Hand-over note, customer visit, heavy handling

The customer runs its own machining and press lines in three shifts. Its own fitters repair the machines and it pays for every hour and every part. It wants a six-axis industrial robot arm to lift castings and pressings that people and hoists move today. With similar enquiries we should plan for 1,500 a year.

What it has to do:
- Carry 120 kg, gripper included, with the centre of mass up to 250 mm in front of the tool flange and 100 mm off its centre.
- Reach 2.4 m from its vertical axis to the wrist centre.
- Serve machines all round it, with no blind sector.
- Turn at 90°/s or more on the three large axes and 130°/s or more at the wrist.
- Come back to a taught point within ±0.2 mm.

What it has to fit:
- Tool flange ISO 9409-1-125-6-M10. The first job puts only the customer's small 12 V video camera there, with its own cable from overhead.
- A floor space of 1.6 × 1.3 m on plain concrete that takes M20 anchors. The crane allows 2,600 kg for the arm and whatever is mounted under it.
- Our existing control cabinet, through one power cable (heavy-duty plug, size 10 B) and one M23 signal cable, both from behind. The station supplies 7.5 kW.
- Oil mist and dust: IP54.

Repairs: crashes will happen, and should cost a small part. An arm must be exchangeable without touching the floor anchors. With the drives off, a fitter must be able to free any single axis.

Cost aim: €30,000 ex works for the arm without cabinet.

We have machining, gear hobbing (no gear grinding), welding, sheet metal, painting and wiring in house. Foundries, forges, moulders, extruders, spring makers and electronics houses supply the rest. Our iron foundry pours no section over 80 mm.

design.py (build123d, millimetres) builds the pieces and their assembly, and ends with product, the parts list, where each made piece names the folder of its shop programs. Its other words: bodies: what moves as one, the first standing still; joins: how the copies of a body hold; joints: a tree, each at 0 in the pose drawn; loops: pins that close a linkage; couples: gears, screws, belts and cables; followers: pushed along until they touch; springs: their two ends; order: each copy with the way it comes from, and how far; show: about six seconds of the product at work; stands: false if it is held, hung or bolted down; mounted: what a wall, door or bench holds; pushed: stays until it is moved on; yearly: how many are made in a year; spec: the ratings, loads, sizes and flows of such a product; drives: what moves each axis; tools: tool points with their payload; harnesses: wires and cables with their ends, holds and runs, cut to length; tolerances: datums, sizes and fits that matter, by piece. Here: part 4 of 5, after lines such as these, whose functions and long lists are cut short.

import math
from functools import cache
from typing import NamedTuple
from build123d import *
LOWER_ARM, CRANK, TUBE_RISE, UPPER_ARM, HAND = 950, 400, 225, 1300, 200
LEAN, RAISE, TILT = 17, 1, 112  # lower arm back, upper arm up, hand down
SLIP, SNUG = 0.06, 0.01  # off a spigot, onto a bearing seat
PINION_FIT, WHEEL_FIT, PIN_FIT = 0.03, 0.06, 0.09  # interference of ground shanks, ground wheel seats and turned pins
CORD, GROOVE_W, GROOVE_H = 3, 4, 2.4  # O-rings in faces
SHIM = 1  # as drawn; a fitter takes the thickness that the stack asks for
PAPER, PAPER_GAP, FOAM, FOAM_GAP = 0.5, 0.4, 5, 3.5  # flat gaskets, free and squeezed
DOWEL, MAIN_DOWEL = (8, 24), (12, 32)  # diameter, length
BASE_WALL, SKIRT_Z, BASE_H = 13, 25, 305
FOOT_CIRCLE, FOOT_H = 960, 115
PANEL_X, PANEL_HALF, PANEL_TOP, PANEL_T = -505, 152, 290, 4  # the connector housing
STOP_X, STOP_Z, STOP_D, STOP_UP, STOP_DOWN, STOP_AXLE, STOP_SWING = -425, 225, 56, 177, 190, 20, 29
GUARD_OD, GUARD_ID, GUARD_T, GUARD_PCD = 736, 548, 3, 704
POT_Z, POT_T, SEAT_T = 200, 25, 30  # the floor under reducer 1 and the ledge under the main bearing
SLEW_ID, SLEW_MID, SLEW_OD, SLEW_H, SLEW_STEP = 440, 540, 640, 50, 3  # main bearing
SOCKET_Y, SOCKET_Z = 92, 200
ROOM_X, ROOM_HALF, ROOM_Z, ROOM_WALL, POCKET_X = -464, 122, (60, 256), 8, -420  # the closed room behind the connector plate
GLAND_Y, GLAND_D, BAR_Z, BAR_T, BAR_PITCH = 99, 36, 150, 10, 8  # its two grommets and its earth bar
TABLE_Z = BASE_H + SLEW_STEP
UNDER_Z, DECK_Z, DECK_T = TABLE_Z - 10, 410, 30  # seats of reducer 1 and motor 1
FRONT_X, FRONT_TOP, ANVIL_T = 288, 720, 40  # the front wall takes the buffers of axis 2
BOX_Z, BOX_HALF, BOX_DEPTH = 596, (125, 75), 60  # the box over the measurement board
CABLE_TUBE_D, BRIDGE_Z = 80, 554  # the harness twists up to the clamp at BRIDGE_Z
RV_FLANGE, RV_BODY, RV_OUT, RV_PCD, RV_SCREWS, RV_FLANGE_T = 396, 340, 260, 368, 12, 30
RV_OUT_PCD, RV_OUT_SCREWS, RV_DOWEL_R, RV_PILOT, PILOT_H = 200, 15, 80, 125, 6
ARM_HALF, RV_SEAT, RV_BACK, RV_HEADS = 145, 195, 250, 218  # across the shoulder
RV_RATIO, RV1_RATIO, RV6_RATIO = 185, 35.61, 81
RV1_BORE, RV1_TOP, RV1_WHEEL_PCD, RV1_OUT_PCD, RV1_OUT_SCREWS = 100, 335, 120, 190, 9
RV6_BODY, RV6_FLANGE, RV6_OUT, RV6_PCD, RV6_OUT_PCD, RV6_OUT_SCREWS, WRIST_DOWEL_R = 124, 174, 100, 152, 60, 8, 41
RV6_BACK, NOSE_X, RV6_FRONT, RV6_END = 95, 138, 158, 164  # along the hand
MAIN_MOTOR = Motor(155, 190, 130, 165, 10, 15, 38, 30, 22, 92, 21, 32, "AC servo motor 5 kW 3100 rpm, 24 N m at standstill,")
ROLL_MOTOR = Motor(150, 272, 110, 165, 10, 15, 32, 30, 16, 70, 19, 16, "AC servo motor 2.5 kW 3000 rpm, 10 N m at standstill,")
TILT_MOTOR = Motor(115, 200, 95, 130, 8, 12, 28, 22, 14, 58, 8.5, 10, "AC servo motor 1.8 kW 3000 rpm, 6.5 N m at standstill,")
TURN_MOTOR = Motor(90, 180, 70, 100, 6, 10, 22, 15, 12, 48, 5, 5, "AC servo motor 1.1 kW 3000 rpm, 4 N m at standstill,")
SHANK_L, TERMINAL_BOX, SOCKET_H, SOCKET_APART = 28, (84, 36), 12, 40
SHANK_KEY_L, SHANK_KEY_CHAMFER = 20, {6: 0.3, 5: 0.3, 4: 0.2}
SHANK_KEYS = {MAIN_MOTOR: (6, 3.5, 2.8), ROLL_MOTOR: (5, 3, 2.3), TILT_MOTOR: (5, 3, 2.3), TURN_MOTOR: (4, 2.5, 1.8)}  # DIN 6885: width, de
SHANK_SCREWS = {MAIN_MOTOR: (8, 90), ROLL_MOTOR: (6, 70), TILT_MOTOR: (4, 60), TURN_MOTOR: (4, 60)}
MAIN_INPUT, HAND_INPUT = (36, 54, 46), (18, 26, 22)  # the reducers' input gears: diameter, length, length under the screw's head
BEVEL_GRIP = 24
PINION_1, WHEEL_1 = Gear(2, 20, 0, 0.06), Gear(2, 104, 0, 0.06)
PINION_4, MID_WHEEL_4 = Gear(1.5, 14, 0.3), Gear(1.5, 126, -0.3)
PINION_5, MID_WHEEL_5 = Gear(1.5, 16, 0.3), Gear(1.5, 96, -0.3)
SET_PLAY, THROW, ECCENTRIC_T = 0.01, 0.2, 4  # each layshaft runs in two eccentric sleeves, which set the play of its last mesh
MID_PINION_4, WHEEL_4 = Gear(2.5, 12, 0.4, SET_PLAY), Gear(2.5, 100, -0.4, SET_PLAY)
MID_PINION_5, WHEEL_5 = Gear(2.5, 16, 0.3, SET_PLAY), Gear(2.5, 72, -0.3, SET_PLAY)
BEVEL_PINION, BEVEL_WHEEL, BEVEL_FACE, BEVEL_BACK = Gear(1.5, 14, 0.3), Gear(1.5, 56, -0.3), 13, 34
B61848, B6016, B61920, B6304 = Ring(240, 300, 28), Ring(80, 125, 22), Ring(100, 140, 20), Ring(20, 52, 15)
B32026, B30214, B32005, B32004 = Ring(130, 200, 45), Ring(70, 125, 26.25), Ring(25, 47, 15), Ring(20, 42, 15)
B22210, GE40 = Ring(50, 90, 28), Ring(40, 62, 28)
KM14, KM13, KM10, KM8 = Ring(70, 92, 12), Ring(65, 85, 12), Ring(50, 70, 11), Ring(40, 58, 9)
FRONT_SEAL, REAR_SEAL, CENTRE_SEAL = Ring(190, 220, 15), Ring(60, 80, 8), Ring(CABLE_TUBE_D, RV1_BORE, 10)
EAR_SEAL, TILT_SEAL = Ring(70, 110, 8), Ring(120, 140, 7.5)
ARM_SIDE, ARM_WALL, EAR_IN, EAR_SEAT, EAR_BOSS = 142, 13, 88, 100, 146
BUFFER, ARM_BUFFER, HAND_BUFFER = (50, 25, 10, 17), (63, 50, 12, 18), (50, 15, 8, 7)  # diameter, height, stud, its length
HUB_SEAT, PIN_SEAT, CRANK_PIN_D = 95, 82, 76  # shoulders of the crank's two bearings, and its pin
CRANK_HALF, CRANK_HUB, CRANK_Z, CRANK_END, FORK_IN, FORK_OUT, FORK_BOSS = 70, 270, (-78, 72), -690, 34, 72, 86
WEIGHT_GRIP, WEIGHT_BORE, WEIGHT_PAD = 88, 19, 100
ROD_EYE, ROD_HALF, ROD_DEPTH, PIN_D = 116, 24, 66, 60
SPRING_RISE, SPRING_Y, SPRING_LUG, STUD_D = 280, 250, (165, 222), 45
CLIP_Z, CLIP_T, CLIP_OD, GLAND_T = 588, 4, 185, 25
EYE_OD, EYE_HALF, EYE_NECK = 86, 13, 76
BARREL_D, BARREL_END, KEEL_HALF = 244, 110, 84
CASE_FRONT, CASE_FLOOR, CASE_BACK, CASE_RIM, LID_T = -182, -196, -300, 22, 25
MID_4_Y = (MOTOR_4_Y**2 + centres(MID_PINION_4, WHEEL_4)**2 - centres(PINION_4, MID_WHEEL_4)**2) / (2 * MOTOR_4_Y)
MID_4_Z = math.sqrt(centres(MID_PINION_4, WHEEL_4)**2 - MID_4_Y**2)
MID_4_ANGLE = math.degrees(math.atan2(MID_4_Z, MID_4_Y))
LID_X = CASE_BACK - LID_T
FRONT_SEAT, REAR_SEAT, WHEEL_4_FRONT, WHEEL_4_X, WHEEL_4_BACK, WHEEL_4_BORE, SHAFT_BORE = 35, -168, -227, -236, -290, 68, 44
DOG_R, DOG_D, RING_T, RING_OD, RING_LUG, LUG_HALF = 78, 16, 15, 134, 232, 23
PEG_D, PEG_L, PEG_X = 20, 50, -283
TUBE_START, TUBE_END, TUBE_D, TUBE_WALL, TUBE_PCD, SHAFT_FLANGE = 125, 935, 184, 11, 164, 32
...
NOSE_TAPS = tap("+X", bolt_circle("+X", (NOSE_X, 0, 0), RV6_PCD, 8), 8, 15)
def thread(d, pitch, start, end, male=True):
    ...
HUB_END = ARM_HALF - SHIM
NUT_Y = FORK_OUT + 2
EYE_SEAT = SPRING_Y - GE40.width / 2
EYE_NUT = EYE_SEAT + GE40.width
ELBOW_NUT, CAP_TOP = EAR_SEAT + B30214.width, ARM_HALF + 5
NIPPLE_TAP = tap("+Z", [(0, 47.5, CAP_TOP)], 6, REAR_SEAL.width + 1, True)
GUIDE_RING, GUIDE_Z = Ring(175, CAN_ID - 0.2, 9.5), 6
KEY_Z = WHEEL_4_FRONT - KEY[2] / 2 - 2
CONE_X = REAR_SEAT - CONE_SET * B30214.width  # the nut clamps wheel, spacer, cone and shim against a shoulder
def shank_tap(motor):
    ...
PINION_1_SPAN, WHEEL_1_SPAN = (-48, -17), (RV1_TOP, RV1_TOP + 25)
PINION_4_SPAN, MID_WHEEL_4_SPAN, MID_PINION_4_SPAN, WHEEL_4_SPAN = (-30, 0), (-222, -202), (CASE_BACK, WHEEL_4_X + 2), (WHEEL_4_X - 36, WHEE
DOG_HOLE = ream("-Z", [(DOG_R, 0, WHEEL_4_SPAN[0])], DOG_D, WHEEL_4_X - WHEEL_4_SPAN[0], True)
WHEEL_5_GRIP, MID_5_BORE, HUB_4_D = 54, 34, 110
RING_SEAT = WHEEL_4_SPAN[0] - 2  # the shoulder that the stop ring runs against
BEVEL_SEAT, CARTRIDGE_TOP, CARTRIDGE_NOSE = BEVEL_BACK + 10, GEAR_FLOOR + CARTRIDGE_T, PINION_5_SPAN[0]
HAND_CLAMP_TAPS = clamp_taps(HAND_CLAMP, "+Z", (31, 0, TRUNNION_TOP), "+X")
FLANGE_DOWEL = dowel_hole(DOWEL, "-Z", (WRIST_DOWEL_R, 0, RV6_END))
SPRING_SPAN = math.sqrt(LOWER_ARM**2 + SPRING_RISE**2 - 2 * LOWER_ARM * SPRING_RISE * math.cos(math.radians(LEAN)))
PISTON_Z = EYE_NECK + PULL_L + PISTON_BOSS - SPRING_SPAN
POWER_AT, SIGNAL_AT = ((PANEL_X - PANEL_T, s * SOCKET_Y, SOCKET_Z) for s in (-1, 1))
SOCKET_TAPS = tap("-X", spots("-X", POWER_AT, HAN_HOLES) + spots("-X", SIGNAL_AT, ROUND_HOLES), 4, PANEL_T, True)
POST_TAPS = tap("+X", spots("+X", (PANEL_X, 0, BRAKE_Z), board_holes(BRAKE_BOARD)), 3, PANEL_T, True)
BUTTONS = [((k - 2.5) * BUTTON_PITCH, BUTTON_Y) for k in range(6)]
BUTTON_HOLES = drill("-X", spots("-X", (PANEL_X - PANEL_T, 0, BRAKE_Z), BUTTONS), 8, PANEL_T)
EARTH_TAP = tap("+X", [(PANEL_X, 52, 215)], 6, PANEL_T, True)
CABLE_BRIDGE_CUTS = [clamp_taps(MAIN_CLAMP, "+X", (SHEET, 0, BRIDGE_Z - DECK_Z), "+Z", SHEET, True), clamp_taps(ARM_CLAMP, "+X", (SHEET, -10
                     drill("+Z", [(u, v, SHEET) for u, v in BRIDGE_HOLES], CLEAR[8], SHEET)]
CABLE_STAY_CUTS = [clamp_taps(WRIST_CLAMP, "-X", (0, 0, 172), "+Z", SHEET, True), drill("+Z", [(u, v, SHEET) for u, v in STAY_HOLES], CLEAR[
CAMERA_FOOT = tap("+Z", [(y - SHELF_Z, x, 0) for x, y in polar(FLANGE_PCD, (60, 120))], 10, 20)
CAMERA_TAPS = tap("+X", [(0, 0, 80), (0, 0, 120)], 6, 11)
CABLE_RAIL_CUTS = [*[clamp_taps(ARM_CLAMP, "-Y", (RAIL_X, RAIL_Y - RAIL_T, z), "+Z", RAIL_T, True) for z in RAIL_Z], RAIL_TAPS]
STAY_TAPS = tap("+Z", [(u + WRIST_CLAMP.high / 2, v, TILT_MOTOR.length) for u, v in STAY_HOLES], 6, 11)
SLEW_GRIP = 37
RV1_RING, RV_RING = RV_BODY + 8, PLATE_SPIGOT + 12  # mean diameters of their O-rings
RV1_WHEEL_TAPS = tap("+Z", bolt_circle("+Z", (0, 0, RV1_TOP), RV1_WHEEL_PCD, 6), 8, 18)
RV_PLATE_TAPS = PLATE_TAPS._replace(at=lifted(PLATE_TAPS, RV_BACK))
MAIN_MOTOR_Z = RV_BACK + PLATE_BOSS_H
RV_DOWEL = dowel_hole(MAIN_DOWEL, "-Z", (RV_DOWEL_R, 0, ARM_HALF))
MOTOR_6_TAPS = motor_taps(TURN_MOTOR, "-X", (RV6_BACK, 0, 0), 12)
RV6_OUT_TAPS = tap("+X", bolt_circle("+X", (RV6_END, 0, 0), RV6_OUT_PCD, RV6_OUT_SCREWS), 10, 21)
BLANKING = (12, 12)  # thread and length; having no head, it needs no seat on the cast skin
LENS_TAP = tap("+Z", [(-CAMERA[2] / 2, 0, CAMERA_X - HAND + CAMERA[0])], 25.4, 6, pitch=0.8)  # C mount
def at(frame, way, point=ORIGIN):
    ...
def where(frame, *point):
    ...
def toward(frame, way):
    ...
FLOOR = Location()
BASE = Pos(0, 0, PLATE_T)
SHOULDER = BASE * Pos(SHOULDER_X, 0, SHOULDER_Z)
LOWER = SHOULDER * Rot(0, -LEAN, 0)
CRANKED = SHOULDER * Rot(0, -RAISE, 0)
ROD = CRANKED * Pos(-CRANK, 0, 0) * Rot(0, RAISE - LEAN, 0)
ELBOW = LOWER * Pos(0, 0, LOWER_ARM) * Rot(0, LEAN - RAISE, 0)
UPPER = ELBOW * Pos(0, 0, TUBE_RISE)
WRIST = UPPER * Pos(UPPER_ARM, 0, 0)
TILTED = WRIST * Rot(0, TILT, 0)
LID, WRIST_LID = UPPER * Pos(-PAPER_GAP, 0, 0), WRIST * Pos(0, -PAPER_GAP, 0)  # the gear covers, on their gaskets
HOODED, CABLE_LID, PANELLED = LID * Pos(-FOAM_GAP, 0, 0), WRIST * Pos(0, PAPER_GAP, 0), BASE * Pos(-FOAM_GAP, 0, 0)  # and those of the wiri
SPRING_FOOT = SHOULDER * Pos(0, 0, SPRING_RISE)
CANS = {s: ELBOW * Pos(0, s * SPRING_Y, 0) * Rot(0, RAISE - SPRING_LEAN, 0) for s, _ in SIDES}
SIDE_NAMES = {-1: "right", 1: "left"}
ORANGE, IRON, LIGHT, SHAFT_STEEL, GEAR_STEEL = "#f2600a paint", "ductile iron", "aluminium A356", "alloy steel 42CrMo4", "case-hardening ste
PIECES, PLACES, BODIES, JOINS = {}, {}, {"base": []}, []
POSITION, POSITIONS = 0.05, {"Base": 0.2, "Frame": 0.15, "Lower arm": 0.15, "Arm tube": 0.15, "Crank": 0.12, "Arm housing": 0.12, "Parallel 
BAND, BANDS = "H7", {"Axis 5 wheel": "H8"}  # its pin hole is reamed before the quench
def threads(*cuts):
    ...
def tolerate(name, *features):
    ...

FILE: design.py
def fits(name, *seats):
    """Seats about Z: diameter, a place along the axis, and the band on the size as drawn."""
    tolerate(name, *[{"at": [0, 0, z], "d": d, "size": band, "ra": 0.8} for d, z, band in seats])


def made(material, finish, *names):
    for name in names:
        folder = name.lower().replace(" ", "_")
        cuts = globals().get(folder.upper() + "_CUTS", [])
        planned = threads(*cuts) + globals().get(folder.upper() + "_THREADS", [])
        for cut in cuts:
            if cut.kind in ("bore", "ream"):
                tolerate(name, *[{"at": list(p), "d": cut.d, "size": BANDS.get(name, BAND), "position": POSITIONS.get(name, POSITION)} for p in lifted(cut, -min(cut.depth / 2, 25))])
        PIECES[name] = {"folder": folder, "material": material, "finish": finish, **({"threads": planned} if planned else {})}


def bought(name, what, **more):
    PIECES[name] = {"bought": what, **more}
    return name


made("mild steel S235", "#34302e paint", "Floor plate")
made(IRON, ORANGE, "Base", "Frame", "Lower arm", "Crank", "Parallel rod", "Arm housing", "Arm tube", "Wrist fork", "Tilt housing", "Spring eye", "Spring gland")
made(IRON, "steel", "Crank hub", "Piston", "Bevel cartridge", "Cable trunnion")
made("cast iron", ORANGE, "Counterweight")
made("cast steel", ORANGE, "Spring cap")
made("structural steel S355", ORANGE, "Spring tube", "Elbow cap")
made("structural steel S355", "blackened steel", "Cable tube", "Rod sleeve", "Shaft spacer")
made(LIGHT, ORANGE, "Motor plate", "Board box", "Gear cover", "Cable hood", "Wrist gear cover", "Wrist cable cover")
made(SHAFT_STEEL, ORANGE, "Rod pin", "Elbow journal", "Spring stud", "Tube shaft")
made(SHAFT_STEEL, "blackened steel", "Crank pin", "Tool flange")
made("steel C45", "zinc steel", "Stop pin")
made("steel C45", "chrome", "Pull rod")
made("steel C45", "ground steel", "Axis 4 eccentric", "Axis 5 eccentric")
made("structural steel S355", "steel", "Stop ring")
made(GEAR_STEEL, "ground steel", "Axis 1 pinion", "Axis 1 wheel", "Axis 4 pinion", "Axis 4 layshaft", "Axis 4 lay wheel", "Axis 4 wheel",
     "Axis 5 cross shaft", "Axis 5 layshaft", "Axis 5 lay wheel", "Axis 5 wheel")
made("spring steel", "blackened steel", "Outer spring", "Inner spring")
made("mild steel S235", ORANGE, "Bearing guard", "Connector plate")
made("mild steel S235", "zinc steel", "Cable bridge", "Cable rail", "Cable stay", "Camera bracket")
made("steel DC01", "steel", "Crank shim", "Bevel shim", "Axis 1 shim", "Stop ring washer")
made("card", "card", "Gear cover gasket", "Wrist gasket", "Cable cover gasket")  # oil-proof gasket paper
made("foam", "black rubber", "Board box gasket", "Connector gasket", "Hood gasket", "Hood seal")
made("FR4", "green plastic", "Measurement board", "Brake release board")
fits("Tool flange", (FLANGE_D, HAND - 10, "h8"), (FLANGE_RECESS, HAND - 4, "H7"), (RV6_OUT, RV6_END - 2, "H7"))
fits("Tube shaft", (B32026.bore + SNUG, FRONT_SEAT + 20, "js6"), (B30214.bore + SNUG, REAR_SEAT - 12, "js6"), (WHEEL_4_BORE + PIN_FIT, KEY_Z, "js5"),
     (FRONT_SEAL.bore, SEAL_X + 8, "h9"), (REAR_SEAL.bore, LID_X + 4, "h9"))
fits("Elbow journal", (B30214.bore, EAR_SEAT + 10, "h6"), (PIN_D - SLIP, KEEL_HALF - 10, "js7"))
fits("Crank hub", (B61848.bore, HUB_SEAT + 14, "js6"), (RV_PILOT - SLIP, CRANK_HALF - 3, "js7"), (RV_PILOT, HUB_END - 3, "H7"))
fits("Crank pin", (CRANK_PIN_D + PIN_FIT, CRANK_HALF - 20, "js6"), (B6016.bore + SNUG, PIN_SEAT + 10, "js6"))
fits("Rod pin", (PIN_D + PIN_FIT, -FORK_IN - 20, "js6"), (B22210.bore, 0, "js6"))
fits("Spring stud", (STUD_D + PIN_FIT, SPRING_LUG[1] - 20, "js6"), (GE40.bore, SPRING_Y, "h6"))
fits("Elbow cap", (B30214.od + PIN_FIT, ARM_HALF - 5, "js7"), (REAR_SEAL.od, CAP_TOP - 4, "H8"))
fits("Cable tube", (CABLE_TUBE_D + 2 + PIN_FIT, DECK_Z - 15, "js7"))
fits("Cable trunnion", (B61920.bore, PRONG_OUT - 10, "js6"), (TRUNNION_PILOT - SLIP, TILT_HALF - 3, "js7"))
fits("Bevel cartridge", (B6304.od, BEVEL_SEAT + 7, "JS7"), (B6304.od, CARTRIDGE_NOSE - 7, "JS7"), (CARTRIDGE_D - SLIP / 2, PRONG_OUT, "js6"))
fits("Axis 1 pinion", (MAIN_MOTOR.shank - SNUG, SHANK_L / 2, "js5"))
fits("Axis 4 pinion", (ROLL_MOTOR.shank - SNUG, SHANK_L / 2, "js5"))
fits("Axis 1 wheel", (96, RV1_TOP + 3, "H6"))
fits("Axis 4 layshaft", (B32005.bore, CASE_BACK - 7, "js5"), (B32005.bore + WHEEL_FIT, CASE_FLOOR - 15, "js5"), (B32005.bore + SNUG, CASE_FLOOR + 7, "js5"))
fits("Axis 4 lay wheel", (B32005.bore, CASE_FLOOR - 15, "H6"))
fits("Axis 4 wheel", (WHEEL_4_BORE, KEY_Z, "H6"))
fits("Axis 5 cross shaft", (B6304.bore + SNUG, PRONG_IN, "js5"))
fits("Axis 5 layshaft", (B32004.bore - SNUG, GEAR_FLOOR - 7, "js5"), (MID_5_BORE + PIN_FIT, GEAR_RIM - 10, "js5"), (B32004.bore + SNUG, GEAR_RIM + 7, "js5"))
fits("Axis 5 lay wheel", (MID_5_BORE, GEAR_RIM - 10, "H6"))
fits("Axis 5 wheel", (B61920.bore, PRONG_OUT - 10, "js5"), (TRUNNION_PILOT - SLIP, TILT_HALF - 3, "js6"))

HOLLOW_RV = f"hollow cycloidal reducer with shaft seal, flange {RV_FLANGE}, ratio {RV1_RATIO}, 3136 N m rated, 7840 N m peak"
MAIN_RV = f"cycloidal reducer with main bearings and shaft seal, flange {RV_FLANGE}, ratio {RV_RATIO}, 4410 N m rated, 11025 N m peak"
HAND_RV = f"cycloidal reducer with main bearings and shaft seal, flange {RV6_FLANGE}, ratio {RV6_RATIO}, 412 N m rated, 1029 N m peak"
SLEW = f"bolted crossed roller bearing {SLEW_ID} x {SLEW_OD} x {SLEW_H}, sealed, static 900 kN"
BEVELS = f"lapped bevel gear pair, module {BEVEL_PINION.module}, {BEVEL_PINION.teeth} and {BEVEL_WHEEL.teeth} teeth, case hardened"
STEEL, BLACK = {"material": "steel", "finish": "ground steel"}, {"material": "steel", "finish": "blackened steel"}
ZINC, NBR = {"material": "steel", "finish": "zinc steel"}, {"material": "rubber NBR", "finish": "black rubber"}
bought("Axis 1 reducer case", HOLLOW_RV, grams=31000, **BLACK)
bought("Axis 1 reducer output", HOLLOW_RV, grams=37000, threads=threads(RV1_OUT_TAPS), **STEEL)
bought("Axis 1 reducer input", HOLLOW_RV, grams=4700, threads=threads(RV1_WHEEL_TAPS), **STEEL)
bought("Shoulder reducer case", MAIN_RV, grams=32000, threads=threads(RV_PLATE_TAPS), material="steel", finish=ORANGE)
bought("Shoulder reducer output", MAIN_RV, grams=33500, **STEEL)
bought("Shoulder reducer input", MAIN_RV, grams=500, **STEEL)
bought("Axis 6 reducer case", HAND_RV, grams=4300, threads=threads(MOTOR_6_TAPS), material="steel", finish=ORANGE)
bought("Axis 6 reducer output", HAND_RV, grams=3000, threads=threads(RV6_OUT_TAPS), **STEEL)
bought("Axis 6 reducer input", HAND_RV, grams=75, **STEEL)
bought("Main bearing outer ring", SLEW, grams=32000, threads=threads(SLEW_TAPS), **STEEL)
bought("Main bearing inner ring", SLEW, grams=30000, **STEEL)
bought("Bevel pinion", BEVELS, material=GEAR_STEEL, finish="ground steel", grams=90)
bought("Bevel wheel", BEVELS, material=GEAR_STEEL, finish="ground steel", grams=520)
bought("Foot bolt", "hexagon bolt M30x150 8.8 with washer", grams=1100, threads=[thread(30, 3.5, 0, -146)], **BLACK)
bought("Anchor bolt", "anchor bolt M20 with washer", grams=190, **ZINC)  # it goes on into the concrete
bought("Eye bolt", "eye bolt DIN580 M16, 700 kg, steel C15E, zinc-plated", grams=280, threads=[thread(16, 2, 0, -27)], **ZINC)
bought("Blanking screw", "set screw ISO4026 M12x12, set flush in thread sealant to blank a hole", grams=7, threads=[thread(BLANKING[0], 1.75, 0, -BLANKING[1])], **ZINC)
bought("Screw plug", "screw plug M12 with sealing ring, hexagon socket 6", grams=14, threads=[thread(12, 1.75, 0, -11)], **ZINC)
bought("Buffer", "rubber stop buffer 50 x 25 with M10 stud", material="rubber NR", finish="black rubber", grams=95, threads=[thread(10, 1.5, 0, -17)])
bought("Weight buffer", "rubber stop buffer 100 x 100 x 25 with M10 stud", material="rubber NR", finish="black rubber", grams=390, threads=[thread(10, 1.5, 0, -17)])
bought("Arm buffer", "solid polyurethane stop buffer 63 x 50, 90 Shore A, with M12 stud", material="polyurethane", finish="black rubber", grams=260, threads=[thread(12, 1.75, 0, -ARM_BUFFER[3])])
bought("Hand buffer", "solid polyurethane stop buffer 50 x 15, 90 Shore A, with M8 stud", material="polyurethane", finish="black rubber", grams=55, threads=[thread(8, 1.25, 0, -HAND_BUFFER[3])])
bought("Grease nipple", "grease nipple DIN71412 A M6", grams=3, threads=[thread(6, 1, 0, -5.5)], **ZINC)
bought("Hose elbow", "swivelling push-in elbow M12, for hose 10", material="brass C360", finish="nickel", grams=45, threads=[thread(12, 1.75, 0, -9)])
bought("Stop axle", "hardened dowel pin ISO8735 20x120", grams=295, **STEEL)  # drawn without its pulling thread
bought("Dowel", "ISO2338 8x24")
bought("Main dowel", "hardened dowel pin ISO8734 12x32", grams=28, **STEEL)
for name, (d, length), grams in (("Diamond pin", DOWEL, 8), ("Main diamond pin", MAIN_DOWEL, 25)):
    bought(name, f"hardened diamond locating pin {d} x {length}, shank m6, head g6", grams=grams, **STEEL)
bought("Stop dog", "hardened dowel pin ISO8734 16x55", grams=86, **STEEL)
bought("Stop peg", "hardened dowel pin ISO8735 20x50", grams=123, **STEEL)  # drawn without its pulling thread
bought("Key", "parallel key DIN6885 A 20 x 12 x 56, steel 42CrMo4", grams=97, **STEEL)
for size, grams in ((6, 5.29), (5, 3.71), (4, 2.4)):
    bought(f"Shank key {size}", f"parallel key DIN6885 A {size} x {size} x {SHANK_KEY_L}, steel C45", grams=grams, **STEEL)
bought("Circlip", "bore circlip DIN 472 180 x 4, groove 185 x 4.2", material="spring steel", finish="blackened steel", grams=160)
bought("Guide ring", "slit piston guide ring 180 x 175 x 9.5, clips into a groove ISO 10766", material="acetal (POM)", finish="black plastic", grams=18)
bought("Axis 4 shim", "shim rings DIN988 37 x 47, chosen for the bearings' preload", grams=2, **STEEL)
bought("Axis 5 shim", "shim rings DIN988 30 x 42, chosen for the bearings' preload", grams=2, **STEEL)
bought("Tube shim", "shim rings DIN988 70 x 90, chosen for the bearings' preload", grams=20, **STEEL)
bought("Tilt shim", "shim rings DIN988 100 x 120, chosen to take out the bearings' end play", grams=27, **STEEL)
bought("Box spacer", "spacer ring 10 x 6.4 x 3.5", grams=1, **ZINC)
bought("Earth stud", "earth stud M6 with serrated nut", material="brass C360", finish="brass", grams=9, threads=[thread(6, 1, 0, -PANEL_T)])
bought("Earth bar", "earth bar with 8 screw terminals for 1 to 6 mm2", material="brass C360", finish="brass", grams=95)
bought("Power grommet", f"split cable grommet for a hole of {GLAND_D}, bore {MAIN_CLAMP.power}", material="rubber EPDM", finish="black rubber", grams=11)
bought("Link grommet", f"split cable grommet for a hole of {GLAND_D}, bore {MAIN_CLAMP.signal}", material="rubber EPDM", finish="black rubber", grams=15)
bought("Button cap", "snap-in sealing cap with plunger for a push button, hole 8", material="silicone", finish="black rubber", grams=0.4)
bought("Cable grommet", "split cable entry grommet 46 x 90, bores 5, 11 and 11", material="rubber EPDM", finish="black rubber", grams=50)
bought("Guide bush", "sintered bronze bush 30 x 36 x 40", material="sintered bronze", finish="bronze", grams=85)
for name, high in (("Board post", POST_H), ("Long board post", LONG_POST_H)):
    bought(name, f"hexagon standoff M3x{high}, male and female", material="brass C360", finish="brass", grams=high / 5, threads=[thread(3, 0.5, 0, -PANEL_T), thread(3, 0.5, high, high - 7, False)])
bought("Backup battery", "NiCd pack 7.2 V with lead, for the resolver turn counters", material="ABS", finish="blue plastic", grams=150)
bought("Power socket", "heavy-duty bulkhead socket, size 10 B, 24 spring-cage contacts 16 A 500 V and a leading earth contact, with its gasket", material="aluminium A380", finish="grey paint", grams=190)  # three modules of eight, drawn as one insert
bought("Signal socket", "M23 flange socket, 12 solder contacts, with its gasket", material="zinc", finish="nickel", grams=70)
bought("Strap", "stainless band clamp 232 x 18", material="stainless steel 304", finish="stainless steel", grams=190)
bought("Camera", "video camera 12 V", material="ABS", finish="#e0b070 plastic", grams=380, threads=threads(CAMERA_TAPS, LENS_TAP))
bought("Camera lens", "C mount lens 16 mm", material="aluminium 6061-T6", finish="black paint", grams=60, threads=[thread(LENS_TAP.d, LENS_TAP.pitch, 0, -4)])


# ================================================================ copies, in the order of assembly
def put(piece, body, *places):
    known = PLACES.setdefault(piece, [])
    names = [f"{piece}-{len(known) + k + 1}" for k in range(len(places))]
    known += places
    BODIES.setdefault(body, []).extend(names)
    return names


def step(copies, frame, way="+Z", travel=60, pressed_in=None):
    JOINS.extend([copy, pressed_in, "press"] for copy in copies if pressed_in)
    return {"put": copies, "from": toward(frame, way), "travel": travel}


def fit(piece, body, frame, way="+Z", travel=60, pressed_in=None):
    return step(put(piece, body, frame), frame, way, travel, pressed_in)


def unit(name, steps, frame, way, travel, *further):
    """A group that is built aside; further lists more (way, travel) of its way out."""
    path = [[far * v for v in toward(frame, out)] for out, far in ((way, travel), *further)]
    return [{"group": name, "steps": steps}, {"put": ["@" + name], "path": path} if further else step(["@" + name], frame, way, travel)]


def last(piece):
    return f"{piece}-{len(PLACES[piece])}"


def each(piece, body, frame, cut, lift=0, travel=40, pressed_in=None):
    return step(put(piece, body, *[at(frame, cut.way, p) for p in lifted(cut, lift)]), frame, cut.way, travel, pressed_in)


def screws(body, frame, taps, grip, length, travel=0, kind="Screw", **more):
    """Every screw is set in thread lock, and tightened to its torque."""
    return each(bought(f"{kind} M{taps.d}x{length}", f"ISO4762 M{taps.d}x{length}" + " 12.9" * (taps.d > 6), **more), body, frame, taps, grip, travel or length + 2)


def painted_screws(body, frame, taps, grip, length):
    """Their heads are touched up with paint."""
    return screws(body, frame, taps, grip, length, kind="Painted screw", finish=ORANGE)


def dowel(piece, body, frame, hole, seat):
    return each(piece, body, frame, hole, 1 - hole.depth, 20, seat)


def dowel_pair(body, frame, holes, seat):
    """A round dowel places a cover, and a diamond pin clocks it."""
    a, b = lifted(holes, -holes.depth)
    return [fit(piece, body, frame * Plane(p, x_dir=b - a, z_dir=WAYS[holes.way]).location, travel=40, pressed_in=seat) for piece, p in (("Dowel", a), ("Diamond pin", b))]


def in_lots(whole, size):
    return [{**whole, "put": whole["put"][k:k + size]} for k in range(0, len(whole["put"]), size)]


def bearing(name, what, ring, frame, outer, inner, way="+Z", travel=60):
    """outer, inner: the body of each ring, and the copy that it sits in or on."""
    # Both rings go in at one step, though a fitter presses cup and cone home apart
    copies = []
    for part, (body, seat), share in (("outer", outer, 0.3), ("inner", inner, 0.62)):
        grams = 5.2e-3 * share * (ring.od**2 - ring.bore**2) * ring.width
        copies += put(bought(f"{name} {part} ring", f"{what}, {ring.bore} x {ring.od} x {ring.width}", grams=round(grams), **STEEL), body, frame)
        JOINS.extend([[copies[-1], seat, "press"]] if seat else [])
    return step(copies, frame, way, travel)


def ring_nut(ring, pitch, body, frame):
    name = f"Ring nut M{ring.bore}"
    bought(name, f"ring nut KM{ring.bore // 5}, M{ring.bore}x{pitch}, with thread lock", grams=round(6e-3 * (ring.od**2 - ring.bore**2) * ring.width),
           threads=[thread(ring.bore, pitch, 0, ring.width, False)], material="steel", finish=ORANGE)
    return fit(name, body, frame, travel=150)


def seal(name, ring, body, frame, seat, way="+Z"):
    # Drawn as fitted, with its coat and lip already squeezed
    return fit(bought(name, f"rotary shaft seal {ring.bore} x {ring.od} x {ring.width}, type A, nbr", grams=ring.od, **NBR), body, frame, way, 50, seat)


def o_ring(mean, body, frame, way):
    return fit(bought(f"O-ring {mean - CORD}", f"ORING {mean - CORD}x{CORD}", **NBR), body, frame, way, 40)


CLAMPS = {}


def clamp(hold, size, body, frame, taps, swap=False, travel=10):
    a, b = taps.at[::-1 if swap else 1]
    place = frame * Plane((a + b) / 2, x_dir=b - a, z_dir=WAYS[taps.way]).location
    # The two halves are drawn as one
    name = bought(f"Cable clamp {size.power}", f"twin cable clamp in two halves, bores {size.power} and {size.signal}" + ", on stand-off legs" * bool(size.foot), material="PP",
                  finish=ORANGE if size is LEAD_CLAMP else "black plastic", grams=size.high)
    CLAMPS[hold] = (put(name, body, place)[0], place, size)
    return [step([last(name)], place, travel=travel), screws(body, frame, taps, size.foot + size.high, 35 if taps.through else 45 if size.foot else 40)]


MOTORS = {}


def servo(axis, kind, motor, body, frame, pinion, travel=90):
    """A motor with its O-ring and pinion, brought to its seat and screwed down. pinion: name, place, and length from the shaft's end to its screw's head."""
    name, place, grip = pinion
    width, depth, _ = SHANK_KEYS[motor]
    what = f"{motor.name} with shaft seal, resolver, thermal sensor and 24 V spring brake"
    keyway = at(place, "+X", (motor.shank / 2 - depth, 0, SHANK_L / 2)) * Rot(0, 0, 90)
    parts = [put(bought(f"{kind} motor stator", what, material="aluminium 6063-T6", finish=ORANGE, grams=round(620 * motor.kg), threads=threads(*[STAY_TAPS] * (motor is TILT_MOTOR))), body, frame),
             put(bought(f"{kind} motor rotor", what, grams=round(260 * motor.kg), threads=threads(shank_tap(motor)), **STEEL), f"rotor {axis}", place * Pos(0, 0, motor.reach)),
             put(bought(f"{kind} brake {motor.brake} N m", what, grams=round(105 * motor.kg), **BLACK), body, frame),
             put(bought(f"{kind} resolver", what, material="steel", finish="copper", grams=round(0.45 * motor.length)), body, frame)]
    MOTORS[axis] = (motor, frame, body, parts[0][0], parts[1][0])
    steps = [step(sum(parts, []), frame), o_ring(motor.spigot + 10, body, frame * Pos(0, 0, GROOVE_H / 2), "-Z"),
             *unit(f"pinion {axis}", [fit(name, f"rotor {axis}", place), fit(f"Shank key {width}", f"rotor {axis}", keyway, travel=15)], frame, "-Z", 40),
             screws(f"rotor {axis}", frame, shank_tap(motor), SHANK_L + grip, SHANK_SCREWS[motor][1])]
    seat = (body, frame, motor_taps(motor, "+Z", ORIGIN, 0), motor.flange, {10: 30, 8: 25, 6: 20}[motor.screw])
    return [*unit(f"motor {axis}", steps, frame, "+Z", travel), painted_screws(*seat) if axis in (2, 3, 4) else screws(*seat, travel)]


def meshed(frame, gear, mate_frame, mate):
    """The mate's frame, turned until its teeth lie in the gear's gaps. Both axes point the same way."""
    there, back = (frame.inverse() * mate_frame).position, (mate_frame.inverse() * frame).position
    turn = math.degrees(math.atan2(back.Y, back.X) + math.atan2(there.Y, there.X) * gear.teeth / mate.teeth) + 180 / mate.teeth
    return mate_frame * Rot(0, 0, turn)


# Axis 1 is built from below, with the frame hanging in a stand
# The reducer goes in through the main bearing, and is centred within 0.02 by a dial on the outer ring before its screws are tightened
MOTOR_1 = BASE * Pos(MOTOR_1_AT)
ORDER = unit("foot", [
    fit("Frame", "frame", BASE),
    fit("Cable tube", "frame", BASE, travel=260, pressed_in="Frame-1"),
    step(put("Main bearing outer ring", "base", BASE) + put("Main bearing inner ring", "frame", BASE), BASE, "-Z", 150),
    screws("frame", BASE, TABLE_TAPS, SLEW_GRIP, 55),
    *unit("reducer 1", [
        step(put("Axis 1 reducer case", "frame", BASE) + put("Axis 1 reducer output", "base", BASE) + put("Axis 1 reducer input", "centre gear", BASE), BASE),
        seal("Centre seal", CENTRE_SEAL, "base", at(BASE, "-Z", (0, 0, POT_Z + CENTRE_SEAL.width + 2)), "Axis 1 reducer output-1"),
        o_ring(RV1_RING, "frame", BASE * Pos(0, 0, UNDER_Z - GROOVE_H / 2), "+Z"),
        fit("Axis 1 wheel", "centre gear", BASE), screws("centre gear", BASE, RV1_WHEEL_TAPS, 25, 40)], BASE, "-Z", 220),
    screws("frame", BASE, RV1_TAPS, RV_FLANGE_T, 50),
    *unit("pedestal", [fit("Base", "base", BASE), fit("Axis 1 shim", "base", BASE, travel=120)], BASE, "-Z", 150),
    screws("base", BASE, SLEW_TAPS, SEAT_T, 50), screws("base", BASE, RV1_OUT_TAPS, POT_T, 50)], BASE, "+Z", 100)
BRIDGE = BASE * Pos(BRIDGE_AT) * Rot(0, 0, 180)
MEASURE = at(BASE, "+X", (FRONT_X + LONG_POST_H, MEASURE_Y, BOX_Z))
BAR, GLANDS = at(BASE, "-X", BAR_AT), [at(BASE, "+X", (POCKET_X, s * GLAND_Y, SOCKET_Z)) for s, _ in SIDES]
ELBOWS = [at(BASE, "-Z", taps.at[0]) * Rot(0, 0, turn) for taps, turn in zip(DRAIN_TAPS, (80, -100))]
ORDER += [
    *[fit("Bearing guard", "base", BASE * Pos(0, 0, BASE_H) * Rot(0, 0, turn), "+Y", 400) for turn in (0, 180)],
    *in_lots(painted_screws("base", BASE, GUARD_TAPS, GUARD_T, 12), 6),
    fit("Stop pin", "stop pin", BASE * Pos(STOP_X, 0, STOP_Z), travel=300),
    each("Stop axle", "base", BASE, AXLE_HOLE, -121, 130, "Base-1"), *[each("Screw plug", "frame", BASE, taps) for taps in (VENT_1_TAP, FILL_1_TAP)],
    *[fit("Hose elbow", "base", elbow, travel=20) for elbow in ELBOWS], fit("Earth bar", "base", BAR), screws("base", BASE, BAR_TAPS, BAR_T, 20),
    fit("Cable grommet", "frame", BASE, "-X", 12, "Frame-1"),
    fit("Cable bridge", "frame", BRIDGE, travel=400),
    screws("frame", BASE, BRIDGE_TAPS, SHEET, 16),
    *servo(1, "Main", MAIN_MOTOR, "frame", MOTOR_1, ("Axis 1 pinion", meshed(BASE, WHEEL_1, MOTOR_1 * Pos(0, 0, -MAIN_MOTOR.reach), PINION_1), -PINION_1_SPAN[0]), 400)]

# The crank goes into the lower arm, and both between the cheeks
# Hub and pin get their bearings on the bench; a stepped ram that also bears on the outer ring then sets each in its place
ORDER += unit("lower arm", [
    fit("Lower arm", "lower arm", LOWER),
    *[each("Buffer", "lower arm", LOWER, taps) for taps in ARM_BUFFER_TAPS], *[each("Arm buffer", "lower arm", LOWER, taps) for taps in STOP_TAPS],
    fit("Crank", "crank", CRANKED, "-X", 400),
    dowel("Main diamond pin", "crank", CRANKED, CRANK_DOWEL, "Crank-1"),
    *unit("crank hub", [
        fit("Crank hub", "crank", at(CRANKED, "-Y")),
        bearing("Crank hub bearing", "sealed ball bearing 61848", B61848, at(LOWER, "-Y", (0, -HUB_SEAT, 0)), ("lower arm", "Lower arm-1"), ("crank", "Crank hub-1"), "-Z", 80)], LOWER, "-Y", 100),
    *unit("crank pin", [
        fit("Crank pin", "crank", at(CRANKED, "+Y"), pressed_in="Crank-1"),
        bearing("Crank pin bearing", "sealed ball bearing 6016", B6016, at(LOWER, "+Y", (0, PIN_SEAT, 0)), ("lower arm", "Lower arm-1"), ("crank", "Crank pin-1"), "-Z", 100)], LOWER, "+Y", 140)],
    BASE, "+Z", 600)
# Reducer 2 places the lower arm; the gap left for reducer 3 is measured, and its shim goes in on its pilot and dowel
for axis, body, link, (side, way) in ((2, "lower arm", LOWER, SIDES[1]), (3, "crank", CRANKED, SIDES[0])):
    cheek = at(SHOULDER, way) * Rot(0, 0, 90 + 90 * side)
    seat = cheek * Pos(0, 0, MAIN_MOTOR_Z)
    taps, grip, length = (CRANK_TAPS, RV_HEADS - CRANK_HALF, 180) if axis == 3 else (ARM_TAPS, RV_HEADS - ARM_HALF, 100)
    ORDER += [
        *unit(f"reducer {axis}", [
            step(put("Shoulder reducer case", "frame", cheek) + put("Shoulder reducer output", body, at(link, way)), cheek),
            dowel("Main diamond pin", body, at(link, way), RV_DOWEL, last("Shoulder reducer output")),
            *([fit("Crank shim", body, at(link, way), "-Z")] if axis == 3 else [])], cheek, "+Z", 160),
        painted_screws("frame", BASE, CHEEK_TAPS[side], RV_FLANGE_T, 50), screws(body, link, taps, grip, length),
        o_ring(RV_RING, "frame", cheek * Pos(0, 0, RV_BACK - GROOVE_H / 2), "+Z"),
        fit("Motor plate", "frame", cheek * Pos(0, 0, RV_BACK)), painted_screws("frame", cheek, RV_PLATE_TAPS, 12, 30), each("Screw plug", "frame", cheek, GREASE_TAPS, RV_BACK),
        *servo(axis, "Main", MAIN_MOTOR, "frame", seat, ("Shoulder reducer input", seat * Pos(0, 0, -MAIN_MOTOR.reach), MAIN_INPUT[2])),
        each("Screw plug", "frame", BASE, BOSS_TAPS[side])]

# The arm's harnesses are clamped to their rail on the bench and let down with it; each further clamp is closed once they lie in it
ORDER += [
    each("Long board post", "frame", BASE, BOARD_TAPS), fit("Measurement board", "frame", MEASURE), screws("frame", BASE, BOARD_TAPS, LONG_POST_H + BOARD_T, 6),
    *unit("rail", [fit("Cable rail", "lower arm", LOWER), *[s for k in (0, 1) for s in clamp(f"rail {k + 1}", ARM_CLAMP, "lower arm", LOWER, CABLE_RAIL_CUTS[k])]], LOWER, "-Y", 105, ("+Z", 800)),
    screws("lower arm", LOWER, RAIL_TAPS, 6, 12),
    *clamp("post", ARM_CLAMP, "frame", BRIDGE, CABLE_BRIDGE_CUTS[1], swap=True), *clamp("bridge", MAIN_CLAMP, "frame", BRIDGE, CABLE_BRIDGE_CUTS[0], travel=170),
    *clamp("base", MAIN_CLAMP, "base", BASE, BASE_CLAMP_TAPS, swap=True),
    *[s for axis, side in ((3, -1), (2, 1)) for s in clamp(f"cheek {axis}", LEAD_CLAMP, "frame", BASE, LEAD_CLAMP_TAPS[side], swap=True)],
    *[fit(f"{name} grommet", "base", gland, travel=12, pressed_in="Base-1") for name, gland in zip(("Power", "Link"), GLANDS)]]

# The upper arm is built on a bench
# A layshaft is first tried in loose sleeves, which are turned until its last mesh runs just free; the eccentrics are pressed in with their dimples at that angle
TUBE = at(UPPER, "+X")
LAY_4 = meshed(TUBE, WHEEL_4, at(UPPER, "+X", (0, MID_4_Y, MID_4_Z)), MID_PINION_4)
SEAT_4 = at(UPPER, "+X", (0, SEAT_4_Y, SEAT_4_Z)) * Rot(0, 0, MID_4_ANGLE)
MOTOR_4 = at(UPPER, "+X", MOTOR_4_AT)
TAPER = "tapered roller bearing "
ORDER += unit("upper arm", [
    fit("Arm housing", "upper arm", UPPER),
    bearing("Tube bearing", TAPER + "32026 X", B32026, TUBE * Pos(0, 0, FRONT_SEAT), ("upper arm", "Arm housing-1"), ("tube", "Tube shaft-1"), travel=100),
    seal("Front seal", FRONT_SEAL, "upper arm", TUBE * Pos(0, 0, SEAL_X), "Arm housing-1"),
    *unit("tube", [fit("Arm tube", "tube", UPPER), fit("Tube shaft", "tube", TUBE, "-Z"), screws("tube", UPPER, TUBE_TAPS, SHAFT_FLANGE, 50)], UPPER, "+X", 480),  # the heads lie in the oil, on sealant
    fit("Tube shim", "tube", TUBE * Pos(0, 0, CONE_X), "-Z", 180),
    bearing("Arm bearing", TAPER + "30214 J2", B30214, at(UPPER, "-X", (REAR_SEAT, 0, 0)), ("upper arm", "Arm housing-1"), ("tube", "Tube shaft-1"), travel=180),
    fit("Shaft spacer", "tube", TUBE, "-Z", 160),
    fit("Axis 4 eccentric", "upper arm", SEAT_4 * Pos(0, 0, CASE_FLOOR + 1), "-Z", 150, "Arm housing-1"),
    *unit("layshaft 4", [
        fit("Axis 4 layshaft", "layshaft 4", LAY_4), fit("Axis 4 lay wheel", "layshaft 4", LAY_4, pressed_in="Axis 4 layshaft-1"),
        bearing("Axis 4 lay bearing", TAPER + "32005 X", B32005, at(LAY_4, "-Z", (0, 0, CASE_FLOOR + B32005.width)), ("upper arm", "Axis 4 eccentric-1"), ("layshaft 4", "Axis 4 layshaft-1"), "-Z")],
        LAY_4, "-Z", 170),
    fit("Key", "tube", TUBE, "+X", 15),
    *unit("wheel 4", [fit("Axis 4 wheel", "tube", TUBE), each("Stop dog", "tube", TUBE, DOG_HOLE, -DOG_HOLE.depth, 60, "Axis 4 wheel-1")], TUBE, "-Z", 120),  # it goes on hot
    fit("Stop ring", "stop ring", TUBE, "-Z", 120), fit("Stop ring washer", "tube", TUBE, "-Z", 120),
    ring_nut(KM13, 2, "tube", at(UPPER, "-X", (WHEEL_4_BACK - SHIM, 0, 0))),
    each("Stop peg", "upper arm", UPPER, PEG_HOLE, -PEG_L, 60, "Arm housing-1"),  # set in sealant; only the wheel needs it drawn out again
    bearing("Axis 4 lay bearing", TAPER + "32005 X", B32005, LAY_4 * Pos(0, 0, CASE_BACK - B32005.width), ("upper arm", "Axis 4 eccentric-2"), ("layshaft 4", "Axis 4 layshaft-1"), "-Z"),
    *dowel_pair("upper arm", UPPER, CASE_DOWELS, "Arm housing-1"),
    fit("Axis 4 shim", "upper arm", LAY_4 * Pos(0, 0, CASE_BACK - B32005.width - PAPER_GAP), "-Z"),
    fit("Gear cover gasket", "upper arm", UPPER * Pos((PAPER - PAPER_GAP) / 2, 0, 0), "-X"),
    *unit("gear cover", [fit("Gear cover", "upper arm", LID), fit("Axis 4 eccentric", "upper arm", SEAT_4 * Pos(0, 0, CASE_BACK - B32005.width - PAPER_GAP), pressed_in="Gear cover-1")], LID, "-X", 60),
    painted_screws("upper arm", LID, CASE_TAPS, 16, 30),
    seal("Rear seal", REAR_SEAL, "upper arm", at(LID, "-X", (LID_X + REAR_SEAL.width, 0, 0)), "Gear cover-1"),
    *servo(4, "Roll", ROLL_MOTOR, "upper arm", MOTOR_4, ("Axis 4 pinion", meshed(LAY_4, MID_WHEEL_4, MOTOR_4 * Pos(0, 0, -ROLL_MOTOR.reach), PINION_4), -PINION_4_SPAN[0])),
    each("Screw plug", "upper arm", UPPER, OIL_TAPS)], UPPER, "+Z", 300)
JOINS.append(["Axis 4 wheel-1", "Tube shaft-1", "press"])
for (side, way), journal in zip(SIDES, ("Elbow journal-1", "Elbow journal-2")):
    pivot, cap = at(ELBOW, way), at(LOWER, way, (0, 0, LOWER_ARM)) * Rot(0, 0, 90 + 90 * side)
    ORDER += [
        fit("Elbow journal", "upper arm", pivot, travel=130),
        seal("Ear seal", EAR_SEAL, "lower arm", pivot * Pos(0, 0, EAR_IN + 2), "Lower arm-1"),  # its lip lets spent grease out
        bearing("Arm bearing", TAPER + "30214 J2", B30214, pivot * Pos(0, 0, EAR_SEAT), ("lower arm", "Lower arm-1"), ("upper arm", journal), travel=180),
        ring_nut(KM14, 2, "upper arm", pivot * Pos(0, 0, ELBOW_NUT)),
        fit("Elbow cap", "lower arm", cap, travel=150, pressed_in="Lower arm-1"),
        seal("Rear seal", REAR_SEAL, "lower arm", cap * Pos(0, 0, CAP_TOP - REAR_SEAL.width), last("Elbow cap")), each("Grease nipple", "lower arm", cap, NIPPLE_TAP)]

ORDER += clamp("keel", ARM_CLAMP, "upper arm", UPPER, KEEL_CLAMP_TAPS)

# Rod and counterweight
ROD_ENDS = [(at(ROD, "+Y", (0, 0, z)), body, fork, f"Rod pin-{k + 1}") for k, (z, body, fork) in enumerate(((0, "crank", "Crank-1"), (LOWER_ARM, "upper arm", "Arm housing-1")))]
ORDER += unit("rod", [fit("Parallel rod", "rod", ROD), *[
    bearing("Rod bearing", "sealed spherical roller bearing BS2-2210", B22210, end * Pos(0, 0, -B22210.width / 2), ("rod", "Parallel rod-1"), (body, pin)) for end, body, _, pin in ROD_ENDS]], UPPER, "-X", 130, ("+Z", 200))
for end, body, fork, _ in ROD_ENDS:
    ORDER += [fit("Rod pin", body, end, "-Z", 180, fork), fit("Rod sleeve", body, end, travel=90), ring_nut(KM10, 1.5, body, end * Pos(0, 0, NUT_Y))]
ORDER += [dowel("Main dowel", "crank", CRANKED, WEIGHT_DOWEL, "Crank-1"),
          *unit("counterweight", [fit("Counterweight", "crank", CRANKED), each("Weight buffer", "crank", CRANKED, WEIGHT_BUFFER_TAPS)], CRANKED, "-X", 250),
          painted_screws("crank", CRANKED, WEIGHT_TAPS, WEIGHT_GRIP, 120)]

# The spring units are closed under a press, and lengthened by two jack screws to go onto their pivots
PLAIN = "sealed maintenance-free spherical plain bearing GE40 UK-2RS, lined with PTFE fabric"
for k, (side, way) in enumerate(SIDES):
    can, rod, top = f"{SIDE_NAMES[side]} spring cylinder", f"{SIDE_NAMES[side]} spring rod", CANS[side]
    eye, piston, seat = top * Pos(0, 0, -SPRING_SPAN), top * Pos(0, 0, PISTON_Z), top * Pos(0, 0, GLAND_T - CLIP_Z)
    ORDER += [
        fit("Spring stud", "frame", at(SPRING_FOOT, way), travel=70, pressed_in="Frame-1"),
        *unit(can, [
            fit("Spring tube", can, top), fit("Spring cap", can, top), each("Blanking screw", can, top, JACK_TAPS),
            *unit(rod, [fit("Piston", rod, piston), fit("Guide ring", rod, piston * Pos(0, 0, GUIDE_Z)),
                        fit("Pull rod", rod, eye * Pos(0, 0, EYE_NECK), "-Z")], top, "-Z", 560),  # both its ends are set in thread lock
            fit("Outer spring", can, seat, "-Z", 560), fit("Inner spring", can, seat, "-Z", 560),
            *unit(f"{can} gland", [fit("Spring gland", can, top), fit("Guide bush", can, top * Pos(0, 0, 5 - CLIP_Z), pressed_in=f"Spring gland-{k + 1}")], top, "-Z", 120),
            fit("Circlip", can, top * Pos(0, 0, -CLIP_Z - CLIP_T), "-Z"),
            fit("Spring eye", rod, eye, "-Z"),
            bearing("Spring bearing", PLAIN, GE40, at(ELBOW, way) * Pos(0, 0, EYE_SEAT), (can, f"Spring cap-{k + 1}"), ("upper arm", None), travel=130),
            bearing("Spring bearing", PLAIN, GE40, at(SPRING_FOOT, way) * Pos(0, 0, EYE_SEAT), (rod, f"Spring eye-{k + 1}"), ("frame", None))], SHOULDER, way, 150),
        ring_nut(KM8, 1.5, "upper arm", at(ELBOW, way) * Pos(0, 0, EYE_NUT)), ring_nut(KM8, 1.5, "frame", at(SPRING_FOOT, way) * Pos(0, 0, EYE_NUT))]
    JOINS += [[last("Circlip"), last("Spring tube"), "snap"], [last("Guide ring"), last("Piston"), "snap"],
              [last("Spring cap"), last("Spring tube"), "weld"]]  # a MAG seam all round

# The wrist comes as one unit with its two motors
# Its gears run in oil; screws that pass out of the oil room are set in sealant
TILT_AXIS = at(TILTED, "-Y")
LAY_5 = meshed(TILT_AXIS, WHEEL_5, at(WRIST, "-Y", (MID_5_X, 0, 0)), MID_PINION_5)
SEAT_5, CABLE_AXIS = at(WRIST, "-Y", (MID_5_X, 0, THROW)), at(TILTED, "+Y")
CARTRIDGE = at(WRIST, "-Y", (CROSS_X, 0, 0))
CROSS = meshed(LAY_5, MID_WHEEL_5, CARTRIDGE, PINION_5)
CROSS_BEARING, CROSS_SEATS = ("Cross shaft bearing", "ball bearing 6304", B6304), (("tube", "Bevel cartridge-1"), ("cross shaft", "Axis 5 cross shaft-1"))
MOTOR_5 = at(WRIST, "-X", MOTOR_5_AT) * Rot(0, 0, 180)
MOTOR_6 = at(TILTED, "-X", (RV6_BACK, 0, 0))
STAY = MOTOR_5 * Pos(WRIST_CLAMP.high / 2, 0, TILT_MOTOR.length)
FLANGE, STRAP = at(TILTED, "+X"), TUBE * Pos(0, 0, TUBE_END + 2)


def tilt_bearing(side, way, hub):
    """It goes on its hub at the bench."""
    seat = at(WRIST, way, (0, side * (PRONG_OUT - B61920.width), 0))
    return bearing("Tilt bearing", "sealed ball bearing 61920", B61920, seat, ("tube", "Wrist fork-1"), ("hand", hub), "-Z")


ORDER += unit("wrist", [
    fit("Wrist fork", "tube", WRIST), *[each("Hand buffer", "tube", WRIST, taps) for taps in HAND_BUFFER_TAPS],
    *unit("hand", [
        fit("Tilt housing", "hand", TILTED),
        *unit("drive 6", [
            step(put("Axis 6 reducer case", "hand", TILTED) + put("Axis 6 reducer output", "flange", TILTED), TILTED),
            *servo(6, "Turn", TURN_MOTOR, "hand", MOTOR_6, ("Axis 6 reducer input", MOTOR_6 * Pos(0, 0, -TURN_MOTOR.reach), HAND_INPUT[2]))], TILTED, "+X", 250),
        screws("hand", TILTED, NOSE_TAPS, 12, 25),
        *unit("tool flange", [fit("Tool flange", "flange", FLANGE), dowel("Diamond pin", "flange", FLANGE, FLANGE_DOWEL, "Tool flange-1")], FLANGE, "+Z", 60),
        screws("flange", TILTED, RV6_OUT_TAPS, 17, 35)], TILTED, "+X", 300),
    fit("Axis 5 eccentric", "tube", SEAT_5 * Pos(0, 0, GEAR_FLOOR - B32004.width), travel=80, pressed_in="Wrist fork-1"),
    bearing("Axis 5 lay bearing", TAPER + "32004 X", B32004, LAY_5 * Pos(0, 0, GEAR_FLOOR - B32004.width), ("tube", "Axis 5 eccentric-1"), ("layshaft 5", None), travel=80),
    dowel("Diamond pin", "hand", TILTED, TILT_DOWEL, "Tilt housing-1"),
    *unit("wheel 5", [fit("Axis 5 wheel", "hand", TILT_AXIS), seal("Tilt seal", TILT_SEAL, "tube", at(WRIST, "+Y", (0, -GEAR_FLOOR, 0)), "Wrist fork-1"),
                      tilt_bearing(*SIDES[0], "Axis 5 wheel-1")], TILT_AXIS, "+Z", 100),  # a split shim under the wheel pushes the seal home, and is drawn out
    screws("hand", TILTED, TRUNNION_TAPS[-1], WHEEL_5_GRIP, 70),
    *unit("trunnion", [fit("Cable trunnion", "hand", CABLE_AXIS), fit("Tilt shim", "hand", CABLE_AXIS * Pos(0, 0, PRONG_OUT), "-Z"),
                       tilt_bearing(*SIDES[1], "Cable trunnion-1")], CABLE_AXIS, "+Z", 60),
    screws("hand", TILTED, TRUNNION_TAPS[1], 20, 35),
    *unit("cartridge", [
        fit("Bevel cartridge", "tube", CARTRIDGE), fit("Bevel shim", "tube", CARTRIDGE, "-Z"),
        bearing(*CROSS_BEARING, CARTRIDGE * Pos(0, 0, BEVEL_SEAT), *CROSS_SEATS, "-Z"),
        *unit("cross shaft", [fit("Axis 5 cross shaft", "cross shaft", CROSS),
                              bearing(*CROSS_BEARING, CARTRIDGE * Pos(0, 0, CARTRIDGE_NOSE - B6304.width), *CROSS_SEATS, "-Z", 130)], CROSS, "+Z", 130),
        fit("Bevel wheel", "cross shaft", CARTRIDGE, "-Z", 40, "Axis 5 cross shaft-1")], CARTRIDGE, "+Z", 150),
    screws("tube", WRIST, CARTRIDGE_TAPS, CARTRIDGE_T, 20),
    *unit("layshaft 5", [
        fit("Axis 5 layshaft", "layshaft 5", LAY_5), fit("Axis 5 lay wheel", "layshaft 5", LAY_5, pressed_in="Axis 5 layshaft-1"),
        bearing("Axis 5 lay bearing", TAPER + "32004 X", B32004, at(LAY_5, "-Z", (0, 0, GEAR_RIM + B32004.width)), ("tube", None), ("layshaft 5", "Axis 5 layshaft-1"), "-Z")],
        LAY_5, "+Z", 80),  # this cup slides in the cover's sleeve (H6), so that the shim can set the preload
    *dowel_pair("tube", WRIST, GEAR_LID_DOWELS, "Wrist fork-1"),
    fit("Axis 5 shim", "tube", LAY_5 * Pos(0, 0, GEAR_RIM + B32004.width)),
    fit("Wrist gasket", "tube", WRIST * Pos(0, (PAPER - PAPER_GAP) / 2, 0), "-Y"),
    *unit("wrist cover", [fit("Wrist gear cover", "tube", WRIST_LID), fit("Axis 5 eccentric", "tube", SEAT_5 * Pos(0, 0, GEAR_RIM + PAPER_GAP + 1), "-Z", pressed_in="Wrist gear cover-1")], WRIST_LID, "-Y", 60),
    painted_screws("tube", WRIST_LID, GEAR_LID_TAPS, 10, 20),
    *servo(5, "Tilt", TILT_MOTOR, "tube", MOTOR_5, ("Bevel pinion", MOTOR_5 * Pos(0, 0, -TILT_MOTOR.reach) * Rot(0, 0, 180 / BEVEL_PINION.teeth), BEVEL_GRIP), 180),
    fit("Cable stay", "tube", STAY), screws("tube", MOTOR_5, STAY_TAPS, SHEET, 16),
    *clamp("stay", WRIST_CLAMP, "tube", STAY, CABLE_STAY_CUTS[0]), *clamp("fork", HAND_CLAMP, "tube", WRIST, FORK_CLAMP_TAPS, swap=True),
    *clamp("hand", HAND_CLAMP, "hand", CABLE_AXIS, HAND_CLAMP_TAPS, swap=True),
    *[each("Screw plug", "tube", WRIST, taps) for taps in WRIST_OIL_TAPS], fit("Strap", "tube", STRAP, "-Z", 340)], WRIST, "+X", 340)
ORDER += in_lots(screws("tube", WRIST, JOINT_TAPS, JOINT_T, 50), 4) + clamp("hood", WRIST_CLAMP, "upper arm", LID, HOOD_CLAMP_TAPS, swap=True)

# Boards, sockets and covers; then the robot is lifted onto its plate
RELEASE = at(PANELLED, "-X", (PANEL_X + POST_H + BOARD_T, 0, BRAKE_Z))
POWER, SIGNAL, BATTERY = at(PANELLED, "-X", POWER_AT), at(PANELLED, "-X", SIGNAL_AT), at(BASE, "+X", BATTERY_AT)
SHELF = TILTED * Plane((HAND, 0, SHELF_Z), x_dir=(0, 0, 1), z_dir=(1, 0, 0)).location
ORDER += [
    fit("Backup battery", "frame", BATTERY), screws("frame", BASE, BATTERY_TAPS, 4, 10),
    each("Box spacer", "base", BASE, PANEL_TAPS), fit("Connector gasket", "base", BASE, "-X"),
    *unit("connector plate", [
        fit("Connector plate", "base", PANELLED), fit("Power socket", "base", POWER), fit("Signal socket", "base", SIGNAL), screws("base", PANELLED, SOCKET_TAPS, 4, 8),
        each("Button cap", "base", PANELLED, BUTTON_HOLES), each("Earth stud", "base", PANELLED, EARTH_TAP),
        each("Board post", "base", PANELLED, POST_TAPS), fit("Brake release board", "base", RELEASE, "-Z"), screws("base", PANELLED, POST_TAPS, POST_H + BOARD_T, 6)], BASE, "-X", 60),
    screws("base", BASE, PANEL_TAPS, PANEL_T + FOAM_GAP, 16),
    each("Box spacer", "frame", BASE, BOX_TAPS), fit("Board box gasket", "frame", BASE, "+X"),
    fit("Board box", "frame", BASE * Pos(FOAM_GAP, 0, 0), "+X"), painted_screws("frame", BASE, BOX_TAPS, BOX_GRIP + FOAM_GAP, 40),
    fit("Hood gasket", "upper arm", LID, "-X", 100),
    fit("Cable hood", "upper arm", HOODED, "-X", 100), painted_screws("upper arm", HOODED, HOOD_TAPS, HOOD_EAR, 25), fit("Hood seal", "upper arm", LID, "-Z", 12),
    fit("Cable cover gasket", "tube", WRIST * Pos(0, (PAPER_GAP - PAPER) / 2, 0), "+Y"),
    fit("Wrist cable cover", "tube", CABLE_LID, "+Y"), painted_screws("tube", CABLE_LID, CABLE_LID_TAPS, CABLE_LID_GRIP, 55),
    *unit("camera", [fit("Camera bracket", "flange", SHELF),
                     fit("Camera", "flange", SHELF, "-X"), each("Camera lens", "flange", SHELF, LENS_TAP),
                     screws("flange", SHELF, CAMERA_TAPS, SHEET, 16)], SHELF, "+Z", 40),
    screws("flange", SHELF, CAMERA_FOOT, SHEET, 20),
    fit("Floor plate", "base", FLOOR, "-Z"),
    *in_lots(each("Foot bolt", "base", FLOOR, FOOT_TAPS, FOOT_H, 150), 1), each("Eye bolt", "base", FLOOR, EYE_TAPS), each("Anchor bolt", "base", FLOOR, ANCHOR_HOLES)]
JOINS += [["Strap-1", "Wrist fork-1", "clamp"], ["Hood seal-1", "Cable hood-1", "glue"], *[[f"Button cap-{k + 1}", "Connector plate-1", "snap"] for k in range(len(BUTTONS))]]


# ================================================================ joints and drives
def hinge(name, on, moves, frame, way="+Z", **more):
    return {"name": name, "type": "hinge", "on": on, "moves": moves, "at": where(frame), "axis": toward(frame, way), **more}


def spur(follows, drive, gear, mate, between):
    return {"follows": follows, "drive": drive, "ratio": -mate.teeth / gear.teeth, "between": between}


RING_SWING = round(180 - LUG_HALF - math.degrees(math.asin(DOG_D / 2 / DOG_R)))
# The stop pin ends axis 1, and is renewed if a crash has bent it; the stop ring ends axis 4
# Buffers lie within 2 degrees past the ends of axes 2, 3 and 5 and of the parallelogram; no cable of the robot crosses axis 6
JOINTS = [
    hinge("axis 1", "base", "frame", BASE * Pos(0, 0, TABLE_Z), range=[-180, 180]),
    hinge("axis 2", "frame", "lower arm", SHOULDER, "+Y", range=[LEAN - 70, LEAN + 70]),
    # The controller also keeps axes 2 and 3 within 65 degrees of each other, which a range can't say
    hinge("axis 3", "frame", "crank", SHOULDER, "+Y", range=[RAISE - 28, RAISE + 105], after={"axis 2": LEAN + 40}),
    hinge("elbow", "lower arm", "upper arm", ELBOW, "+Y"),
    hinge("rod", "crank", "rod", ROD, "+Y"),
    hinge("axis 4", "upper arm", "tube", TUBE, range=[-300, 300]),
    hinge("axis 5", "tube", "hand", WRIST, "+Y", range=[-120 - TILT, 120 - TILT]),
    hinge("axis 6", "hand", "flange", FLANGE * Pos(0, 0, NOSE_X), range=[-300, 300]),
    hinge("stop pin", "base", "stop pin", BASE * Pos(STOP_X, 0, STOP_Z), "+X", range=[-STOP_SWING, STOP_SWING], holds_by="load"),
    hinge("stop ring", "tube", "stop ring", TUBE * Pos(0, 0, (WHEEL_4_BACK + RING_SEAT) / 2), range=[-RING_SWING, RING_SWING], holds_by="load"),
    hinge("centre gear", "frame", "centre gear", BASE * Pos(0, 0, UNDER_Z)),
    hinge("layshaft 4", "upper arm", "layshaft 4", LAY_4 * Pos(0, 0, WHEEL_4_X)),
    hinge("layshaft 5", "tube", "layshaft 5", LAY_5 * Pos(0, 0, GEAR_FLOOR)),
    hinge("cross shaft", "tube", "cross shaft", CROSS * Pos(0, 0, PRONG_IN)),
    *[hinge(f"rotor {axis}", body, f"rotor {axis}", frame) for axis, (_, frame, body, _, _) in MOTORS.items()]]
LOOPS = [{"between": ["rod", "upper arm"], "at": where(ROD, 0, 0, LOWER_ARM), "axis": [0, 1, 0]}]
SPRINGS = []
for k, (side, name) in enumerate(SIDE_NAMES.items()):
    can, rod, top = f"{name} spring cylinder", f"{name} spring rod", CANS[side]
    JOINTS += [hinge(f"{name} spring eye", "frame", rod, top * Pos(0, 0, -SPRING_SPAN), "+Y"),
               {**hinge(f"{name} spring stroke", rod, can, top * Pos(0, 0, -CLIP_Z)), "type": "slide", "range": [-18, 210]}]
    LOOPS.append({"between": [can, "upper arm"], "at": where(top), "axis": [0, 1, 0]})
    SPRINGS += [{"copy": f"{spring} spring-{k + 1}", "from": [can, where(top, 0, 0, GLAND_T - CLIP_Z)], "to": [rod, where(top, 0, 0, PISTON_Z)]} for spring in ("Outer", "Inner")]
COUPLES = [
    {"follows": "centre gear", "drive": "axis 1", "ratio": -RV1_RATIO, "between": ["Axis 1 reducer input-1", "Axis 1 reducer output-1"], "unit": True},
    spur("rotor 1", "centre gear", PINION_1, WHEEL_1, ["Axis 1 pinion-1", "Axis 1 wheel-1"]),
    {"follows": "rotor 2", "drive": "axis 2", "ratio": RV_RATIO, "between": ["Shoulder reducer input-1", "Shoulder reducer output-1"], "unit": True},
    {"follows": "rotor 3", "drive": "axis 3", "ratio": -RV_RATIO, "between": ["Shoulder reducer input-2", "Shoulder reducer output-2"], "unit": True},
    spur("layshaft 4", "axis 4", MID_PINION_4, WHEEL_4, ["Axis 4 layshaft-1", "Axis 4 wheel-1"]),
    spur("rotor 4", "layshaft 4", PINION_4, MID_WHEEL_4, ["Axis 4 pinion-1", "Axis 4 lay wheel-1"]),
    {**spur("layshaft 5", "axis 5", MID_PINION_5, WHEEL_5, ["Axis 5 layshaft-1", "Axis 5 wheel-1"]), "ratio": WHEEL_5.teeth / MID_PINION_5.teeth},
    spur("cross shaft", "layshaft 5", PINION_5, MID_WHEEL_5, ["Axis 5 cross shaft-1", "Axis 5 lay wheel-1"]),
    spur("rotor 5", "cross shaft", BEVEL_PINION, BEVEL_WHEEL, ["Bevel pinion-1", "Bevel wheel-1"]),
    {"follows": "rotor 6", "drive": "axis 6", "ratio": -RV6_RATIO, "between": ["Axis 6 reducer input-1", "Axis 6 reducer output-1"], "unit": True}]
RATINGS = {1: (3100, 7800, 100), 2: (3750, 11000, 100), 3: (3750, 11000, 100), 4: (700, 1600, 210), 5: (650, 1500, 150), 6: (275, 750, 210)}  # N m, N m, degrees a second
DRIVES = [{"joint": f"axis {axis}", "by": list(MOTORS[axis][3:]), "rated": rated, "peak": peak, "speed": speed, "brake": True} for axis, (rated, peak, speed) in RATINGS.items()]
